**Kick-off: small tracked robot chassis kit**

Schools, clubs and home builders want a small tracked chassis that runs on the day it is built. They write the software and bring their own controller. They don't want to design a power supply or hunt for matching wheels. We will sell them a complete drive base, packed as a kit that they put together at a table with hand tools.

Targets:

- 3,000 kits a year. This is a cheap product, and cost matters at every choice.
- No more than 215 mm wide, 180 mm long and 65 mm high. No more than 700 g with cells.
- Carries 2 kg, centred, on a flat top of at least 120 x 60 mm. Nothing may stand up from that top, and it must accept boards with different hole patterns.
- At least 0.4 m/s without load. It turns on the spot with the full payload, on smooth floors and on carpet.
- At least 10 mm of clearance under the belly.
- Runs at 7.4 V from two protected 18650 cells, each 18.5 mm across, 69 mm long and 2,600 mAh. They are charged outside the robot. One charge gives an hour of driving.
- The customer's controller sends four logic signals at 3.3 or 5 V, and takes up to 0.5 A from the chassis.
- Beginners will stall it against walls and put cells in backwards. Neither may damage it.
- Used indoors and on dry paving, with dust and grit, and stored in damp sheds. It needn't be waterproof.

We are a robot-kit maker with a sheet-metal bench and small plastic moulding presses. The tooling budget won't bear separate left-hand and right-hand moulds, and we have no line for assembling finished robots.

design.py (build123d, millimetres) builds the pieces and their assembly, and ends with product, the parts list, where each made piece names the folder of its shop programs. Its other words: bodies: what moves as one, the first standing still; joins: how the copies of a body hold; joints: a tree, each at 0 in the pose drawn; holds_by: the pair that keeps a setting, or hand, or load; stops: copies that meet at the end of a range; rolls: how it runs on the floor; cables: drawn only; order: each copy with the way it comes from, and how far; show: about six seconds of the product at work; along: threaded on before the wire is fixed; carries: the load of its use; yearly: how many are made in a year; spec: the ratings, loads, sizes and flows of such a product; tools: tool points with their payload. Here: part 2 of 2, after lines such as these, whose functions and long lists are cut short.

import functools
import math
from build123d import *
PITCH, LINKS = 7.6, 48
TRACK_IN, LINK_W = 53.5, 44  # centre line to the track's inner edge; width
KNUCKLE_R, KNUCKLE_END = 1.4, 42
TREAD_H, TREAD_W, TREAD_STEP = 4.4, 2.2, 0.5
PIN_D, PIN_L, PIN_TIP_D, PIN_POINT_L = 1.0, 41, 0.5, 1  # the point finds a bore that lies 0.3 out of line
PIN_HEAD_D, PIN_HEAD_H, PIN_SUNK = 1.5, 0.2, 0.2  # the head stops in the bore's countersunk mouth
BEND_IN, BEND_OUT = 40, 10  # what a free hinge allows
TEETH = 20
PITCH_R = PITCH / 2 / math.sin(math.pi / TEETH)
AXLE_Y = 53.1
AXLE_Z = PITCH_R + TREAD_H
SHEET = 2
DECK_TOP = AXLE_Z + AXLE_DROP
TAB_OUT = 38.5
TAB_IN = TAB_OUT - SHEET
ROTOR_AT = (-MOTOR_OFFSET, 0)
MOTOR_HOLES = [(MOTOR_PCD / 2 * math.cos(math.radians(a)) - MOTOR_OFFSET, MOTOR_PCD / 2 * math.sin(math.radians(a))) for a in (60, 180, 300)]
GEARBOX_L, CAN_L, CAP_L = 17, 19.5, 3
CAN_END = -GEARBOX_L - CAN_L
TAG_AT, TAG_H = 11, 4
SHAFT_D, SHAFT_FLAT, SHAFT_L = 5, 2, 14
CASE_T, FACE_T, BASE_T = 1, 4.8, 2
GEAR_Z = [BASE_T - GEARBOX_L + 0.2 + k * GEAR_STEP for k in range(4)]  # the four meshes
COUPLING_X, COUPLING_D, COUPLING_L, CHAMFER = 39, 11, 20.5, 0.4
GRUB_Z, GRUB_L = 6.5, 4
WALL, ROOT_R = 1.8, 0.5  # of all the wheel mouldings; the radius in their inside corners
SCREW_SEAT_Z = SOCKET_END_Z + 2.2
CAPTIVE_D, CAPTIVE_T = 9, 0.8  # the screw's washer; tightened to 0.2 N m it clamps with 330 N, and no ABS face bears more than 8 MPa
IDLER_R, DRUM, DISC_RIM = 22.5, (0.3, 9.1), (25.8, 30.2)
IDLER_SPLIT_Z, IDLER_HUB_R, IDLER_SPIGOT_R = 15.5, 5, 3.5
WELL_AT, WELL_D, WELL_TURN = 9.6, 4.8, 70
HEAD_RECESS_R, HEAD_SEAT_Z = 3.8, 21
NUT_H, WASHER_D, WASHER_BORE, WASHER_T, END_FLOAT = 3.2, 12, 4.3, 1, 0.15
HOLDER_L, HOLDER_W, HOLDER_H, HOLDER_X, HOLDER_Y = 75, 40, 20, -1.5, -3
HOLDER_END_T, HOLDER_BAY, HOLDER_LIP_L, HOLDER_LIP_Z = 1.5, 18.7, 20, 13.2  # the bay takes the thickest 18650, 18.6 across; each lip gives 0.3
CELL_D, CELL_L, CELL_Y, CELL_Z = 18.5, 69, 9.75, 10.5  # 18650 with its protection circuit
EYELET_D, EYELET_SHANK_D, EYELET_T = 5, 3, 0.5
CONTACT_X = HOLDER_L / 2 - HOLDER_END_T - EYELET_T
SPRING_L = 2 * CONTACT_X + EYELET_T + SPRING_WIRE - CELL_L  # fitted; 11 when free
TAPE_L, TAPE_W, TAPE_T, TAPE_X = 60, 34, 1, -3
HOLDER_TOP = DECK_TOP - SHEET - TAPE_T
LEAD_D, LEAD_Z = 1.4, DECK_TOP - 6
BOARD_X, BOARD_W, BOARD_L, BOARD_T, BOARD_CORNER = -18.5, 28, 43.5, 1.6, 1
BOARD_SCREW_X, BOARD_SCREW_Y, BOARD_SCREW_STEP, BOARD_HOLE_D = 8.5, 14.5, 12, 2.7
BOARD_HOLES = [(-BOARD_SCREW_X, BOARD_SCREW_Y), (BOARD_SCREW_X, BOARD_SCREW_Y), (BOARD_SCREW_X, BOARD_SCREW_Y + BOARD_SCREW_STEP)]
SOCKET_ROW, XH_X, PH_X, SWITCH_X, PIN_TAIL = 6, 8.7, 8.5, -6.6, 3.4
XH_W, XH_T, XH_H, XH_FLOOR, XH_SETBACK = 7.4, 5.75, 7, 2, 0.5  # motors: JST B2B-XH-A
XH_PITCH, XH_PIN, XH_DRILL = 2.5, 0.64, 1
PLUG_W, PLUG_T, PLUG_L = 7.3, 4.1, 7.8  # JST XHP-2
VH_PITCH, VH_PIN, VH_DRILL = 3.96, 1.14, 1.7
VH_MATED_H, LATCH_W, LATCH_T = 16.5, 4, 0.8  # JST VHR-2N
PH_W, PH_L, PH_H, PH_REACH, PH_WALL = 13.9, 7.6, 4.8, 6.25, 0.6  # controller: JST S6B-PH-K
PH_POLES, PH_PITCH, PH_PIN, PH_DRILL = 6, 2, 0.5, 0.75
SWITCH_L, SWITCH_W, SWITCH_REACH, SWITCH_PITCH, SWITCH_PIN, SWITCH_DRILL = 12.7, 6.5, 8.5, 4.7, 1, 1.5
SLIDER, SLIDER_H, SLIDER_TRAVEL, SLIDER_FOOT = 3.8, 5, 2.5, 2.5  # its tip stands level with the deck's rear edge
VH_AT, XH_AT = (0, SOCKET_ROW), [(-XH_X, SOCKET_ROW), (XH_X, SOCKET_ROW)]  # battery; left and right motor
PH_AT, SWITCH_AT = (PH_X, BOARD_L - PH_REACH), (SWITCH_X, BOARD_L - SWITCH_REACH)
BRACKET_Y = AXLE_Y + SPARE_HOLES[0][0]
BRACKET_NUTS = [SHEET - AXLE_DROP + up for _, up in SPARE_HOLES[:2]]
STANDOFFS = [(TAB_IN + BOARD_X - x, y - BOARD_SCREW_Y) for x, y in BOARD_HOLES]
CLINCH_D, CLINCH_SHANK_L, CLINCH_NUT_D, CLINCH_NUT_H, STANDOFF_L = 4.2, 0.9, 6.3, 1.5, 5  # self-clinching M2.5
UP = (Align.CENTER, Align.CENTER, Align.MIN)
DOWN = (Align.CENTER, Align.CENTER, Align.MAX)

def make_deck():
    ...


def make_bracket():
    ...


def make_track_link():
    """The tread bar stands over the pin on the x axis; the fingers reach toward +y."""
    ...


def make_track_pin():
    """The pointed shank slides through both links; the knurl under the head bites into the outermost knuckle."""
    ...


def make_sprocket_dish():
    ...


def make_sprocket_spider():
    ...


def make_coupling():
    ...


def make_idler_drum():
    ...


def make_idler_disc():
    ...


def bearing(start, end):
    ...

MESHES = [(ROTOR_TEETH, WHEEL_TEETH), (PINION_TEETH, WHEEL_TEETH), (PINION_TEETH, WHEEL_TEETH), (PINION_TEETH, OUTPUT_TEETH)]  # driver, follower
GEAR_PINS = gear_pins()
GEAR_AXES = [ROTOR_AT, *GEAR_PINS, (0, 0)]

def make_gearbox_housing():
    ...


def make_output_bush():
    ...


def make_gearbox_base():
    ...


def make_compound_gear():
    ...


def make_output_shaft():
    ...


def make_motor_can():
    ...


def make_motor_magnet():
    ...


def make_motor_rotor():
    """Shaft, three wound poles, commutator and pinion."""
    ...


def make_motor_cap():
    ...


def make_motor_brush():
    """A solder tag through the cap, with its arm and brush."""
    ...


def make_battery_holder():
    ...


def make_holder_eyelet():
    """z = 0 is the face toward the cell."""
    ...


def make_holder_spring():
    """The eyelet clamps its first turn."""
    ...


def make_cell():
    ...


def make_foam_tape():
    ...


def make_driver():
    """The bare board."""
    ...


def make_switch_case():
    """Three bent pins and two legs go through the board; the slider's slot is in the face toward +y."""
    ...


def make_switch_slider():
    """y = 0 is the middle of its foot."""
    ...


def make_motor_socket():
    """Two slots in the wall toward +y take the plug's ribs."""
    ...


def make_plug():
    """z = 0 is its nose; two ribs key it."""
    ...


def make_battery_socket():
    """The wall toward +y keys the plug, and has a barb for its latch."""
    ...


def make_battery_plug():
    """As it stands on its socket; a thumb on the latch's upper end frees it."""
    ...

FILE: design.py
def make_controller_socket():
    """The mouth faces +y; a slot in its roof keys the plug."""
    at_mouth = (Align.CENTER, Align.MAX, Align.CENTER)
    with BuildPart() as socket:
        with Locations((0, PH_REACH, PH_H / 2)):
            Box(PH_W, PH_L, PH_H, align=at_mouth)
            Box(PH_W - 2 * PH_WALL, PH_REACH - 1.5, PH_H - 2 * PH_WALL, align=at_mouth, mode=Mode.SUBTRACT)
        with Locations((0, PH_REACH, PH_H)):
            Box((PH_POLES - 1.5) * PH_PITCH, PH_REACH - 2, PH_H / 2, align=at_mouth, mode=Mode.SUBTRACT)
        with GridLocations(PH_PITCH, 0, PH_POLES, 1):
            Box(PH_PIN, PH_PIN, PIN_TAIL, align=DOWN)
            with Locations((0, PH_REACH - 1, PH_H / 2)):
                Box(PH_PIN, PH_REACH - 1, PH_PIN, align=at_mouth)
    return socket.part


# Standard fasteners


def make_socket_screw(d, length, head_d, key):
    """ISO 4762"""
    with BuildPart() as screw:
        Cylinder(d / 2, length, align=DOWN)
        Cylinder(head_d / 2, d, align=UP)
        rims = screw.edges().filter_by(GeomType.CIRCLE).sort_by(Axis.Z)
        chamfer([rims[0], rims[-1]], d / 10)
        with BuildSketch(Plane.XY.offset(d)):
            RegularPolygon(key / 2, 6, major_radius=False)
        extrude(amount=-0.55 * d, mode=Mode.SUBTRACT)
    return screw.part


def make_sprocket_screw():
    """ISO 4762 M3 x 8 with a captive washer; z = 0 is the washer's underside."""
    with BuildPart() as screw:
        with Locations((0, 0, CAPTIVE_T)):
            add(make_socket_screw(3, 8, 5.5, 2.5))
        Cylinder(CAPTIVE_D / 2, CAPTIVE_T, align=UP)
    return screw.part


def make_pan_screw(d, length, head_d, head_h, point):
    """ISO 7045, or with a long point a tapping screw; cross recess."""
    with BuildPart() as screw:
        Cylinder(d / 2, length, align=DOWN)
        chamfer(screw.edges().sort_by(Axis.Z)[0], point)
        Cylinder(head_d / 2, head_h, align=UP)
        fillet(screw.edges().sort_by(Axis.Z)[-1], head_h / 2)
        with BuildSketch(Plane.XY.offset(head_h)):
            Rectangle(d, d / 4)
            Rectangle(d / 4, d)
        extrude(amount=-0.6 * head_h, mode=Mode.SUBTRACT)
    return screw.part


def make_grub_screw():
    """ISO 4026 M3"""
    with BuildPart() as screw:
        Cylinder(1.5, GRUB_L, align=DOWN)
        chamfer(screw.edges().sort_by(Axis.Z)[0], 0.35)
        with BuildSketch():
            RegularPolygon(0.75, 6, major_radius=False)
        extrude(amount=-1.5, mode=Mode.SUBTRACT)
    return screw.part


def make_nut():
    """ISO 4032 M4"""
    with BuildPart() as nut:
        Cylinder(4.1, NUT_H, align=UP)
        chamfer(nut.edges().filter_by(GeomType.CIRCLE), 0.5)
        with BuildSketch():
            RegularPolygon(3.5, 6, major_radius=False)
            Circle(2, mode=Mode.SUBTRACT)
        extrude(amount=NUT_H, mode=Mode.INTERSECT)
    return nut.part


def make_washer():
    """ISO 7093 M4"""
    with BuildPart() as washer:
        Cylinder(WASHER_D / 2, WASHER_T, align=UP)
        Hole(WASHER_BORE / 2)
    return washer.part


def make_clinch_nut():
    """M2.5; z = 0 is the sheet's face."""
    with BuildPart() as nut:
        Cylinder(CLINCH_NUT_D / 2, CLINCH_NUT_H, align=UP)
        Cylinder(CLINCH_D / 2, CLINCH_SHANK_L, align=DOWN)
        Hole(1.25)
    return nut.part


def make_standoff():
    """M2.5, tapped through; z = 0 is the sheet's far face."""
    with BuildPart() as standoff:
        Cylinder(CLINCH_D / 2, STANDOFF_L, align=UP)
        Hole(1.25)
    return standoff.part


# The track's path round the left wheels


def root(f, low, high):
    """Where f changes sign between low and high."""
    rising = f(high) > 0
    for _ in range(30):
        middle = (low + high) / 2
        low, high = (low, middle) if (f(middle) > 0) == rising else (middle, high)
    return low


def pin_places(turn, dip):
    """(y, z) of the pins, one pitch apart. The first link sits on the sprocket, turn degrees past its rearmost point; dip is the top run's slope at the wheels, in radians."""
    sag_r = AXLE_Y / math.sin(dip) - PITCH_R
    wrap, top = (math.pi + dip) * PITCH_R, 2 * dip * sag_r

    def at(run):
        if run <= 0:  # on the sprocket
            return AXLE_Y - PITCH_R * math.sin(run / PITCH_R), AXLE_Z - PITCH_R * math.cos(run / PITCH_R)
        if run < 2 * AXLE_Y:  # on the floor
            return AXLE_Y - run, TREAD_H
        run -= 2 * AXLE_Y
        if run < wrap:  # on the idler
            return -AXLE_Y - PITCH_R * math.sin(run / PITCH_R), AXLE_Z - PITCH_R * math.cos(run / PITCH_R)
        run -= wrap
        if run < top:  # hanging
            return sag_r * math.sin(run / sag_r - dip), AXLE_Z + AXLE_Y / math.tan(dip) - sag_r * math.cos(run / sag_r - dip)
        return at(run - top - wrap)

    run = math.radians(turn - 90 - 180 / TEETH) * PITCH_R
    places = [at(run)]
    for _ in range(LINKS):
        run = root(lambda ahead: math.dist(at(ahead), places[-1]) - PITCH, run, run + 2 * PITCH)
        places.append(at(run))
    return places


@functools.cache
def closed_track(turn):
    """Each link's pin (y, z) and heading, with the loop's slack hanging in the top run."""

    def overlap(dip):
        first, *_, last = pin_places(turn, dip)
        return (first[0] - AXLE_Y) * (last[1] - AXLE_Z) - (first[1] - AXLE_Z) * (last[0] - AXLE_Y)

    pins = pin_places(turn, root(overlap, 0.02, 0.4))
    return [(*a, bearing(a, b)) for a, b in zip(pins, pins[1:])]


# Places

SIDES = {"left": Rot(0, 0, 0), "right": Rot(0, 0, 180)}
SHAFT_TURN = 270  # the shaft's flat and the grub screw face the floor


def on_axle(x, end):
    """On the left sprocket's (end 1) or idler's (end -1) axle; z points outward, x rearward."""
    return Pos(x, end * AXLE_Y, AXLE_Z) * Plane.YZ.location


def both(piece, *places):
    return [side * place * piece for side in SIDES.values() for place in places]


def gear_turns():
    """Each gear's angle, from the rotor to the output, so that a tooth always stands in a gap."""
    turns = [SHAFT_TURN]
    for k in reversed(range(len(MESHES))):
        (driver, follower), line = MESHES[k], bearing(GEAR_AXES[k], GEAR_AXES[k + 1])
        turns.insert(0, line + 180 / driver + (line + 180 - turns[0]) * follower / driver)
    return turns


TRACK = closed_track(0)
LINK_PLACES = [Pos(TRACK_IN, y, z) * Rot(heading, 0, 0) for y, z, heading in TRACK]
MOTOR, GEAR_TURNS = on_axle(TAB_IN, 1), gear_turns()
CAN = MOTOR * Pos(*ROTOR_AT)
COUPLING = on_axle(COUPLING_X, 1) * Rot(0, 0, SHAFT_TURN)
SPROCKET = on_axle(TRACK_IN, 1) * Rot(0, 0, SHAFT_TURN)
IDLER = on_axle(TRACK_IN, -1) * Rot(0, 0, -WELL_TURN)
HOLDER = Pos(HOLDER_X, HOLDER_Y, HOLDER_TOP) * Rot(180, 0, 0)
CELLS = [HOLDER * Rot(0, 0, turn) * Pos(0, CELL_Y, CELL_Z) * Rot(0, 90, 0) for turn in (0, 180)]  # z points to the plus end
BRACKET = Pos(-TAB_IN, BRACKET_Y, DECK_TOP - SHEET)
DRIVER = Pos(BOARD_X, BRACKET_Y - BOARD_SCREW_Y, DECK_TOP - SHEET - STANDOFF_L) * Rot(0, 180, 0)
PARTS = DRIVER * Pos(0, 0, BOARD_T)
SWITCH = PARTS * Pos(*SWITCH_AT)
SWITCH_ON = SWITCH * Pos(-SLIDER_TRAVEL / 2, SWITCH_REACH - SLIDER_FOOT, SWITCH_W / 2)
BATTERY_SOCKET = PARTS * Pos(*VH_AT)
PLUGS = [PARTS * Pos(*at, XH_FLOOR) for at in XH_AT]  # left motor, right motor

if __name__ == "__main__":
    assembly = Compound(children=[
        Pos(0, 0, DECK_TOP) * make_deck(),  # Deck-1
        *both(make_track_link(), *LINK_PLACES),  # Track link
        *both(make_track_pin(), *[place * Pos(KNUCKLE_END - PIN_SUNK - PIN_L, 0, 0) * Rot(0, 90, 0) for place in LINK_PLACES]),  # Track pin
        *both(make_sprocket_dish(), SPROCKET),  # Sprocket dish
        *both(make_sprocket_spider(), SPROCKET),  # Sprocket spider
        *both(make_sprocket_screw(), SPROCKET * Pos(0, 0, SCREW_SEAT_Z)),  # Sprocket screw
        *both(make_coupling(), COUPLING),  # Coupling
        *both(make_grub_screw(), COUPLING * Pos(SHAFT_FLAT + GRUB_L, 0, GRUB_Z) * Rot(0, 90, 0)),  # Grub screw
        *both(make_idler_drum(), IDLER),  # Idler drum
        *both(make_idler_disc(), IDLER),  # Idler disc
        *both(make_pan_screw(2.2, 9.5, 4.2, 1.8, 0.9), *[IDLER * Pos(x, 0, IDLER_SPLIT_Z - WALL) * Rot(180, 0, 0) for x in (WELL_AT, -WELL_AT)]),  # Idler screw
        *both(make_socket_screw(4, 50, 7, 3), IDLER * Pos(0, 0, HEAD_SEAT_Z + END_FLOAT)),  # Idler bolt
        *both(make_nut(), on_axle(TAB_OUT + WASHER_T, -1), on_axle(TAB_IN - WASHER_T - NUT_H, -1)),  # Nut
        *both(make_washer(), on_axle(TAB_OUT, -1), on_axle(TAB_IN - WASHER_T, -1)),  # Washer
        *both(make_gearbox_housing(), MOTOR),  # Gearbox housing
        *both(make_output_bush(), MOTOR),  # Output bush
        *both(make_gearbox_base(), MOTOR),  # Gearbox base
        *both(make_compound_gear(), *[MOTOR * Pos(*at, z) * Rot(0, 0, turn) for at, z, turn in zip(GEAR_PINS, GEAR_Z, GEAR_TURNS[1:])]),  # Compound gear
        *both(make_output_shaft(), MOTOR * Rot(0, 0, SHAFT_TURN)),  # Output shaft
        *both(make_motor_can(), CAN),  # Motor can
        *both(make_motor_magnet(), CAN * Rot(0, 0, 25), CAN * Rot(0, 0, 205)),  # Motor magnet
        *both(make_motor_rotor(), CAN * Rot(0, 0, GEAR_TURNS[0])),  # Motor rotor
        *both(make_motor_cap(), CAN),  # Motor cap
        *both(make_motor_brush(), CAN, CAN * Rot(0, 0, 180)),  # Motor brush
        *both(make_pan_screw(3, 6, 5.6, 2.4, 0.35), *[MOTOR * Pos(*at, SHEET) for at in MOTOR_HOLES]),  # Motor screw
        Pos(TAPE_X, HOLDER_Y, HOLDER_TOP) * make_foam_tape(),  # Foam tape-1
        HOLDER * make_battery_holder(),  # Battery holder-1
        *[cell * Rot(flip, 0, 0) * Pos(0, 0, CONTACT_X) * make_holder_eyelet() for cell in CELLS for flip in (0, 180)],  # Holder eyelet
        *[cell * Pos(0, 0, CONTACT_X - CELL_L - SPRING_L) * make_holder_spring() for cell in CELLS],  # Holder spring
        *[cell * Pos(0, 0, CONTACT_X - CELL_L) * make_cell() for cell in CELLS],  # Cell
        BRACKET * make_bracket(),  # Bracket-1
        *[BRACKET * Pos(SHEET, 0, z) * Rot(0, 90, 0) * make_clinch_nut() for z in BRACKET_NUTS],  # Clinch nut
        *[BRACKET * Pos(*at) * Rot(180, 0, 0) * make_standoff() for at in STANDOFFS],  # Standoff
        *[BRACKET * Pos(-SHEET, 0, z) * Rot(0, -90, 0) * make_pan_screw(2.5, 6, 5, 2.1, 0.3) for z in BRACKET_NUTS],  # Bracket screw
        DRIVER * make_driver(),  # Driver-1
        *[PARTS * Pos(*at) * make_pan_screw(2.5, 6, 5, 2.1, 0.3) for at in BOARD_HOLES],  # Board screw
        SWITCH * make_switch_case(),  # Switch case-1
        SWITCH_ON * make_switch_slider(),  # Switch slider-1
        PARTS * Pos(*PH_AT) * make_controller_socket(),  # Controller socket-1
        BATTERY_SOCKET * make_battery_socket(),  # Battery socket-1
        BATTERY_SOCKET * make_battery_plug(),  # Battery plug-1
        *[PARTS * Pos(*at) * make_motor_socket() for at in XH_AT],  # Motor socket
        *[place * make_plug() for place in PLUGS],  # Plug
    ])


# The product

GEARMOTOR_PIECES = {  # material, finish, grams; rotor and brushes are of several materials each
    "Gearbox housing": ("zinc", "zinc steel", 25), "Output bush": ("sintered bronze", "bronze", 0.6), "Gearbox base": ("zinc", "zinc steel", 8),
    "Compound gear": ("steel", "steel", 2), "Output shaft": ("steel", "steel", 5), "Motor can": ("steel", "zinc steel", 17),
    "Motor magnet": ("ferrite", "dark grey paint", 6), "Motor rotor": ("steel", "copper", 22), "Motor cap": ("PA6", "black plastic", 3),
    "Motor brush": ("brass", "brass", 0.2),
}
GEARMOTOR = "gear motor 33GB-520, 6-12 V, 170-350 rpm, 1.8 A stalled, with 20.4:1 spur gearbox"
SWITCH_UNIT = "slide switch, changeover, 6 A at 28 V DC, right-angle, for circuit boards"
HOLDER_UNIT = "battery holder for two 18650 cells in series, with springs and leads"
BLACK, GREY, ANODISED = "#1e1e20 plastic", "#5c6576 plastic", "#414143 anodised aluminium"
KIT_GRAMS, CELL_GRAMS, DRIVER_GRAMS = 470, 47, 17  # the driver with its bracket, switch and plugs is an estimate
MOTOR_VOLTS, MOTOR_RPM, STALL_AMPS, STALL_NM, RATED_NM = 12, 350, 1.8, 0.39, 0.1
FREE_AMPS, WINDING_OHMS = 0.1, MOTOR_VOLTS / STALL_AMPS
VOLTS, FULL_VOLTS, FEED_OHMS = 7.4, 8.4, 1  # the two cells; the resistance of cells, fuses and bridge
PEAK_NM = STALL_NM * VOLTS / (WINDING_OHMS + FEED_OHMS) / STALL_AMPS
FREE_RPM = MOTOR_RPM * (VOLTS - FREE_AMPS * (WINDING_OHMS + FEED_OHMS)) / (MOTOR_VOLTS - FREE_AMPS * WINDING_OHMS)
PAYLOAD_KG = 2
CLOSING_LINK = 37  # in the top run


def own(k, piece, count=1):
    """The copies of a piece on side k: 0 left, 1 right."""
    return [f"{piece}-{k * count + i + 1}" for i in range(count)]


def point(place, *at):
    return [round(v, 4) for v in (place * Pos(*at)).position]


def way(place, *along):
    return [round(b - a, 4) for a, b in zip(point(place, 0, 0, 0), point(place, *along))]


def short(angle):
    return (angle + 180) % 360 - 180


def hinge(name, on, place, axis, **more):
    return {"name": name, "type": "hinge", "on": on, "moves": name, "at": point(place, 0, 0, 0), "axis": way(place, *axis), **more}


def put(copies, way_in, travel=40):
    return {"put": copies, "from": way_in, "travel": travel}


def running_gear(k, name, side):
    """One side's share of the product's lists."""
    links, pins, gears = own(k, "Track link", LINKS), own(k, "Track pin", LINKS), own(k, "Compound gear", 3)
    nuts, washers = own(k, "Nut", 2), own(k, "Washer", 2)
    dish, spider, coupling, drum, disc = (own(k, piece) for piece in ("Sprocket dish", "Sprocket spider", "Coupling", "Idler drum", "Idler disc"))
    shafts = [f"{name} rotor", *[f"{name} gear {i + 1}" for i in range(3)], f"{name} sprocket"]
    wheels = [*own(k, "Motor rotor"), *gears, *own(k, "Output shaft")]
    chain = [f"{name} link {i + 1}" for i in range(LINKS)]
    outward, inward = way(side, 1, 0, 0), way(side, -1, 0, 0)

    bodies = {shaft: [wheel] for shaft, wheel in zip(shafts, wheels)}
    bodies[shafts[-1]] += coupling + dish + spider + own(k, "Grub screw") + own(k, "Sprocket screw")
    bodies[f"{name} idler"] = drum + disc + own(k, "Idler screw", 2)
    bodies |= {body: [link, pin] for body, link, pin in zip(chain, links, pins)}

    joints = [hinge(shaft, "frame", side * MOTOR * Pos(*at, -FACE_T), (0, 0, -1)) for shaft, at in zip(shafts, GEAR_AXES)]
    joints.append(hinge(f"{name} idler", "frame", side * IDLER, (0, 0, -1)))
    for i, place in enumerate(LINK_PLACES):
        bend = short(TRACK[i][2] - TRACK[i - 1][2])
        free = [round(-BEND_IN - bend, 1), round(BEND_OUT - bend, 1)] if i else [0, 30]
        joints.append(hinge(chain[i], chain[i - 1] if i else shafts[-1], side * place * Pos(LINK_W / 2, 0, 0), (1, 0, 0), range=free, limp=True))

    laying = [(CLOSING_LINK + i) % LINKS for i in range(1, LINKS - 1)]
    closing = side * LINK_PLACES[CLOSING_LINK - 1]
    motor = [copy for piece in ("Motor can", "Motor rotor", "Motor cap") for copy in own(k, piece)] + own(k, "Motor magnet", 2) + own(k, "Motor brush", 2)
    motor_order = [
        {"group": f"{name} gearmotor", "steps": [  # as its own maker builds it
            {"put": motor + own(k, "Gearbox base")}, *[put([wheel], outward) for wheel in wheels[1:]], put(own(k, "Gearbox housing") + own(k, "Output bush"), outward)]},
        {"put": [f"@{name} gearmotor"], "path": [way(side, -SHAFT_L - 0.5, 0, 0), [0, 0, -40]]}, put(own(k, "Motor screw", 3), outward),
    ]
    idler_order = [
        {"group": f"{name} idler", "steps": [
            {"put": disc}, put(drum, inward), put(own(k, "Idler screw", 2), inward),
            put(own(k, "Idler bolt"), outward, 60), put(nuts[:1], inward), put(washers[:1], inward)]},
        put([f"@{name} idler"], outward), *[{"put": [piece], "path": [way(side, -14, 0, 0), [0, 0, -30]]} for piece in (washers[1], nuts[1])],
    ]
    track_order = [
        {"group": f"{name} sprocket", "steps": [{"put": coupling}, put(dish, outward), put(spider, outward), put(own(k, "Sprocket screw"), outward)]},
        put([f"@{name} sprocket"], outward), put(own(k, "Grub screw"), way(side * COUPLING, 1, 0, 0), 8),
        # Each link is pinned to the one before as soon as it is laid
        put([links[CLOSING_LINK]], way(side * LINK_PLACES[CLOSING_LINK], 0, 0, 1), 15),
        *[move for i in laying for move in (put([links[i]], way(side * LINK_PLACES[i], 0, 0, 1), 15), put([pins[i]], outward, PIN_L + 5))],
        {"put": [links[CLOSING_LINK - 1]], "turn": {"at": point(closing, 0, KNUCKLE_R, 0), "axis": outward, "angle": -44},
         "path": [way(closing * Rot(20, 0, 0), 0, 0, -14), way(side, LINK_W + 5, 0, 0)]},
        put(pins[CLOSING_LINK - 1:CLOSING_LINK + 1], outward, PIN_L + 5),
    ]

    return {
        "bodies": bodies, "joints": joints, "idler order": idler_order, "motor order": motor_order, "track order": track_order,
        "joins": [[link, pin, "press"] for link, pin in zip(links, pins)],
        "loops": [{"between": [chain[-1], chain[0]], "at": point(side * LINK_PLACES[0], LINK_W / 2, 0, 0), "axis": outward}],
        "couples": [*[{"follows": shafts[i], "drive": shafts[i + 1], "ratio": -follower / driver, "between": wheels[i:i + 2]} for i, (driver, follower) in reversed(list(enumerate(MESHES)))],
                    {"follows": f"{name} idler", "drive": shafts[-1], "ratio": round(PITCH_R / IDLER_R, 2), "between": dish + drum, "belt": links[LINKS // 2]}],
        # On the two cells: 0.2 N m stalled, which is 8 N a track, and 205 rpm free, which is 0.5 m/s.
        "drives": [{"joint": shafts[-1], "by": own(k, "Motor can") + own(k, "Motor rotor"), "rated": RATED_NM, "peak": math.floor(100 * PEAK_NM) / 100, "speed": 6 * round(FREE_RPM)}],
    }


def track_pose(name, turn):
    """One side's joints with its sprocket turned so far."""
    swings = [0] + [short(now[2] - drawn[2] + turn) for now, drawn in zip(closed_track(turn), TRACK)]
    hinges = {f"{name} link {i + 1}": round(swings[i + 1] - swings[i], 3) for i in range(LINKS)}
    return {f"{name} sprocket": turn, **hinges}


def show():
    moves, turn = [], 0
    for backward, steps in ((1, 9), (-1, 18), (1, 18), (-1, 9)):
        for _ in range(steps):
            turn += 9 * backward
            moves.append({"move": {**track_pose("left", turn), **track_pose("right", -turn), "roll": round(-turn * PITCH * TEETH / 360, 2)}, "seconds": 0.1, "steady": True})
    return [*moves, {"move": {"switch": -SLIDER_TRAVEL}, "seconds": 0.6}]


def leads():
    """Each station is a place and the lead's heading there."""
    left, right = (side * CAN for side in SIDES.values())
    east, west, north, up = (1, 0, 0), (-1, 0, 0), (0, 1, 0), (0, 0, 1)
    out, front, behind = HOLDER_X - HOLDER_L / 2 - LEAD_D, HOLDER_Y - HOLDER_W / 2 - LEAD_D, HOLDER_Y + HOLDER_W / 2
    under, end_wall = HOLDER_TOP - HOLDER_H - 0.9, HOLDER_X - (HOLDER_L - HOLDER_END_T) / 2
    row = point(BATTERY_SOCKET, 0, 0, 0)[1]

    def lead(finish, *stations, d=LEAD_D):
        return {"d": d, "finish": finish, "through": [["frame", [round(v, 2) for v in at], list(along)] for at, along in stations]}

    def eyelet(cell, end):
        return point(CELLS[cell], 0, 0, end * (HOLDER_L / 2 + EYELET_T))

    def tag(can, end):
        return point(can, end * TAG_AT, 0, CAN_END - CAP_L - TAG_H), way(can, 0, 0, -1)

    def pole(plug, end):
        return point(PLUGS[plug], end * XH_PITCH / 2, 0, PLUG_L), up

    def battery_pole(end):
        return point(BATTERY_SOCKET, end * VH_PITCH / 2, 0, VH_MATED_H), up

    return [
        lead("black plastic", (eyelet(0, 1), north), (eyelet(1, -1), north), d=0.8),
        lead("red plastic", (eyelet(1, 1), (-0.6, -1, -0.1)), ((out - 3, 1, under + 5), (-0.2, 0, -1)), ((out - 3, 7, under - 1.5), (0, 1, -0.3)),
             ((out + 2, behind + 3, under - 7), (1, 0.8, -0.3)), ((-23, row, under - 10), east), battery_pole(-1)),
        lead("black plastic", (eyelet(0, -1), (-0.6, 1, -0.3)), ((out - 0.5, -2, under + 4.5), (0, 1, -0.3)), ((out - 1, behind - 4, under), (0, 1, -0.3)),
             ((out + 4, behind + 5, under - 4.5), (1, 0.6, -0.3)), ((-26, row, under - 7), east), battery_pole(1)),
        lead("yellow plastic", tag(left, 1), ((-15, 50, under), (0, -1, -0.3)), ((-15, 40, under - 4), (0.1, -1, -0.4)), ((-12, row + 6, under - 5.5), (0.3, -1, 0.1)), pole(0, 1)),
        lead("red plastic", tag(left, -1), ((-12.5, 36, under - 2.5), (0, 0, -1)), ((-9, row + 6, under - 8), (0.5, -1, 0)), pole(0, -1)),
        lead("yellow plastic", tag(right, 1), ((15, -55, AXLE_Z + 6), (1, 1, 1)), ((19, -40, LEAD_Z - 4), (0, 1, 0.1)), ((9, front, LEAD_Z - 2), west),
             ((-26, front, under - 1), (-1, 0, -0.3)), ((end_wall, -15, under - 2), north), ((end_wall, behind - 5, under - 2), north),
             ((-31, row - 2.5, under - 2.5), (1, 0.7, 0)), pole(1, -1)),
        lead("red plastic", tag(right, -1), ((14, -44, AXLE_Z + 3), (0.3, -1, 0.3)), ((23, -58, LEAD_Z - 5), (1, 0, 0.6)), ((28.5, -49, LEAD_Z), north),
             ((28.5, -34, LEAD_Z), north), ((19, front, LEAD_Z), west), ((9, front, LEAD_Z), west), ((-26, front, under + 1), (-1, 0, -0.3)), ((end_wall, -15, under), north),
             ((end_wall, behind - 5, under), north), ((-33, row - 2.5, under), (1, 0.7, 0)), pole(1, 1)),
    ]


LEFT, RIGHT = (running_gear(k, name, side) for k, (name, side) in enumerate(SIDES.items()))
HOLDER_COPIES = ["Battery holder-1", *own(0, "Holder eyelet", 4), *own(0, "Holder spring", 2)]

SWITCH_COPIES = ["Switch case-1", "Switch slider-1"]
SOCKETS = ["Controller socket-1", "Battery socket-1", *own(0, "Motor socket", 2)]
CLINCH_NUTS, STANDOFF_COPIES = own(0, "Clinch nut", 2), own(0, "Standoff", 3)

product = {
    "name": "Tracked robot chassis",
    "yearly": 3000,
    "pieces": {
        "Deck": {"folder": "deck", "material": "aluminium 5052-H32", "finish": ANODISED},
        "Track link": {"folder": "track_link", "material": "acetal (POM)", "finish": BLACK},
        "Track pin": {"folder": "track_pin", "material": "stainless steel 304", "finish": "stainless steel"},
        "Sprocket dish": {"folder": "sprocket_dish", "material": "ABS", "finish": GREY},
        "Sprocket spider": {"folder": "sprocket_spider", "material": "ABS", "finish": GREY},
        "Coupling": {"folder": "coupling", "material": "aluminium 6061-T6", "finish": "aluminium"},
        "Idler drum": {"folder": "idler_drum", "material": "ABS", "finish": BLACK},
        "Idler disc": {"folder": "idler_disc", "material": "ABS", "finish": GREY},
        "Sprocket screw": {"bought": "socket cap screw M3 x 8 with captive washer 9 x 0.8", "material": "steel", "finish": "blackened steel", "grams": 1.2,
                           "threads": [{"male": True, "d": 3, "pitch": 0.5, "from": [0, 0, 0], "to": [0, 0, CAPTIVE_T - 8]}]},
        "Grub screw": {"bought": "ISO4026 M3x4"},
        "Motor screw": {"bought": "ISO7045 M3x6"},
        "Idler screw": {"bought": "TAPPING 2.2x9.5"},
        "Idler bolt": {"bought": "ISO4762 M4x50"},
        "Nut": {"bought": "ISO4032 M4"},
        "Washer": {"bought": "wide washer ISO 7093, 4.3 x 12 x 1", "material": "steel", "finish": "zinc steel", "grams": 0.8},
        **{piece: {"bought": GEARMOTOR, "material": material, "finish": finish, "grams": grams} for piece, (material, finish, grams) in GEARMOTOR_PIECES.items()},
        "Foam tape": {"bought": "double-sided foam tape 1 mm", "material": "foam", "finish": "white plastic", "grams": 0.5},
        "Battery holder": {"bought": HOLDER_UNIT, "material": "ABS", "finish": BLACK, "grams": 12},
        "Holder eyelet": {"bought": HOLDER_UNIT, "material": "brass", "finish": "brass", "grams": 0.2},
        "Holder spring": {"bought": HOLDER_UNIT, "material": "spring steel", "finish": "steel", "grams": 0.4},
        "Cell": {"bought": "protected 18650 lithium cell 3.7 V 2600 mAh, 18.5 x 69", "material": "steel", "finish": "dark blue plastic", "grams": CELL_GRAMS},
        "Driver": {"folder": "driver", "material": "FR4", "finish": BLACK},
        "Bracket": {"folder": "bracket", "material": "aluminium 5052-H32", "finish": ANODISED},
        "Clinch nut": {"bought": "CLINCH M2.5"},
        "Standoff": {"bought": "STANDOFF M2.5x5", "finish": "blackened steel"},
        "Bracket screw": {"bought": "ISO7045 M2.5x6", "finish": "blackened steel"},
        "Board screw": {"bought": "ISO7045 M2.5x6"},
        "Switch case": {"bought": SWITCH_UNIT, "material": "PA6", "finish": BLACK, "grams": 2},
        "Switch slider": {"bought": SWITCH_UNIT, "material": "PA6", "finish": BLACK, "grams": 0.1},
        "Controller socket": {"bought": "socket JST S6B-PH-K, keyed, 2 A", "material": "PA6", "finish": "white plastic", "grams": 0.4},
        "Battery socket": {"bought": "socket JST B2P-VH, keyed, 10 A", "material": "PA6", "finish": "white plastic", "grams": 0.6},
        "Battery plug": {"bought": "plug JST VHR-2N, keyed and latched, 10 A", "material": "PA6", "finish": "white plastic", "grams": 0.7},
        "Motor socket": {"bought": "socket JST B2B-XH-A, keyed, 3 A", "material": "PA6", "finish": "white plastic", "grams": 0.3},
        "Plug": {"bought": "plug JST XHP-2, keyed, 3 A", "material": "PA6", "finish": "white plastic", "grams": 0.2},
    },
    "bodies": {"frame": ["Deck-1"], **LEFT["bodies"], **RIGHT["bodies"], "slider": ["Switch slider-1"]},
    "joins": LEFT["joins"] + RIGHT["joins"] + [["Deck-1", "Foam tape-1", "glue"], ["Foam tape-1", "Battery holder-1", "glue"],
                                               *[["Bracket-1", copy, "press"] for copy in CLINCH_NUTS + STANDOFF_COPIES],
                                               *[["Driver-1", copy, "solder"] for copy in ["Switch case-1", *SOCKETS]], ["Battery socket-1", "Battery plug-1", "snap"],
                                               *[["Battery holder-1", cell, "snap"] for cell in own(0, "Cell", 2)]],
    "joints": [*LEFT["joints"], *RIGHT["joints"],
               {"name": "switch", "type": "slide", "on": "frame", "moves": "slider", "at": point(SWITCH_ON, 0, 0, 0), "axis": [1, 0, 0], "range": [-SLIDER_TRAVEL, 0], "holds_by": SWITCH_COPIES}],
    "stops": [{"joint": "switch", "at": at, "between": SWITCH_COPIES} for at in (-SLIDER_TRAVEL, 0)],
    **{key: LEFT[key] + RIGHT[key] for key in ("loops", "couples", "drives")},
    "rolls": {"along": [0, -1, 0], "wheels": []},
    # Supply: one rail, 7.4 V (8.4 full), from two protected cells in series; 1.6 A for good, 2.7 A with both motors stalled, and 4.7 A for a tenth
    # of a second when both reverse at full speed. Leads are 22 AWG. It enters the driver by the battery plug (10 A), which fits no other socket, and
    # passes a PTC fuse (holds 2 A, trips at 3.5), the switch (6 A) and a transistor against reversed cells (12 A).
    # The switch, at the deck's rear edge, stops both motors and the controller.
    # Left motor: the bridge of gate driver U1, by Plug-1 (3 A). Right motor: that of U2, by Plug-2. Each bridge is four transistors of 12 A.
    # A motor draws 0.1 A free, 0.54 A rated, 1.1 A stalled on full cells and 2.1 A in a reversal; after 2 s above 0.55 A the driver
    # switches it off for 8 s, as its own PTC fuse (holds 0.5 A, trips at 1) may open late or never in a stall.
    # Controller: the buyer's, on the deck. The socket beside the switch gives it the switched rail through a PTC fuse (0.5 A) and ground, and takes
    # the bridges' four inputs, at 3.3 or 5 V and up to 5 kHz; with it unplugged the motors stand shorted. There is no brake, encoder or sensor.
    "cables": leads(),  # soldered to tags and eyelets, crimped in the plugs
    # The bracket goes on before the idler covers its screws, and the idlers before the motors stand in front of their nuts
    "order": [{"put": ["Deck-1"]},
              {"group": "bracket", "steps": [{"put": ["Bracket-1"]}, put(CLINCH_NUTS, [1, 0, 0], 10), put(STANDOFF_COPIES, [0, 0, 1], 10)]},
              put(["@bracket"], [0, 0, -1]), put(own(0, "Bracket screw", 2), [-1, 0, 0]),
              *[move for stage in ("idler order", "motor order", "track order") for move in LEFT[stage] + RIGHT[stage]],
              {"group": "driver", "steps": [{"put": ["Driver-1"]}, put(SOCKETS, [0, 0, -1], 10), put(SWITCH_COPIES, [0, 0, -1], 10)]},
              {"put": ["@driver"], "path": [[0, 0, -2], [0, BOARD_L + 10, 0]]}, put(own(0, "Board screw", 3), [0, 0, -1]),
              put(["Foam tape-1"], [0, 0, -1]), put(HOLDER_COPIES, [0, 0, -1]),
              put(["Battery plug-1", *own(0, "Plug", 2)], [0, 0, -1]), put(own(0, "Cell", 2), [0, 0, -1])],
    "show": show(),
    "tools": [{"on": "Deck-1", "at": [0, 0, round(DECK_TOP, 1)], "payload_kg": PAYLOAD_KG}],
    "carries": [{"on": ["Deck-1"], "newtons": 10 * PAYLOAD_KG}],
    "spec": {"size": [193, 163, 60], "grams": KIT_GRAMS + 2 * CELL_GRAMS + DRIVER_GRAMS, "volts": VOLTS},
}
product["pieces"]["Gearbox housing"]["threads"] = [{"male": False, "d": 3, "pitch": 0.5, "from": [*at, 0], "to": [*at, -FACE_T]} for at in MOTOR_HOLES]
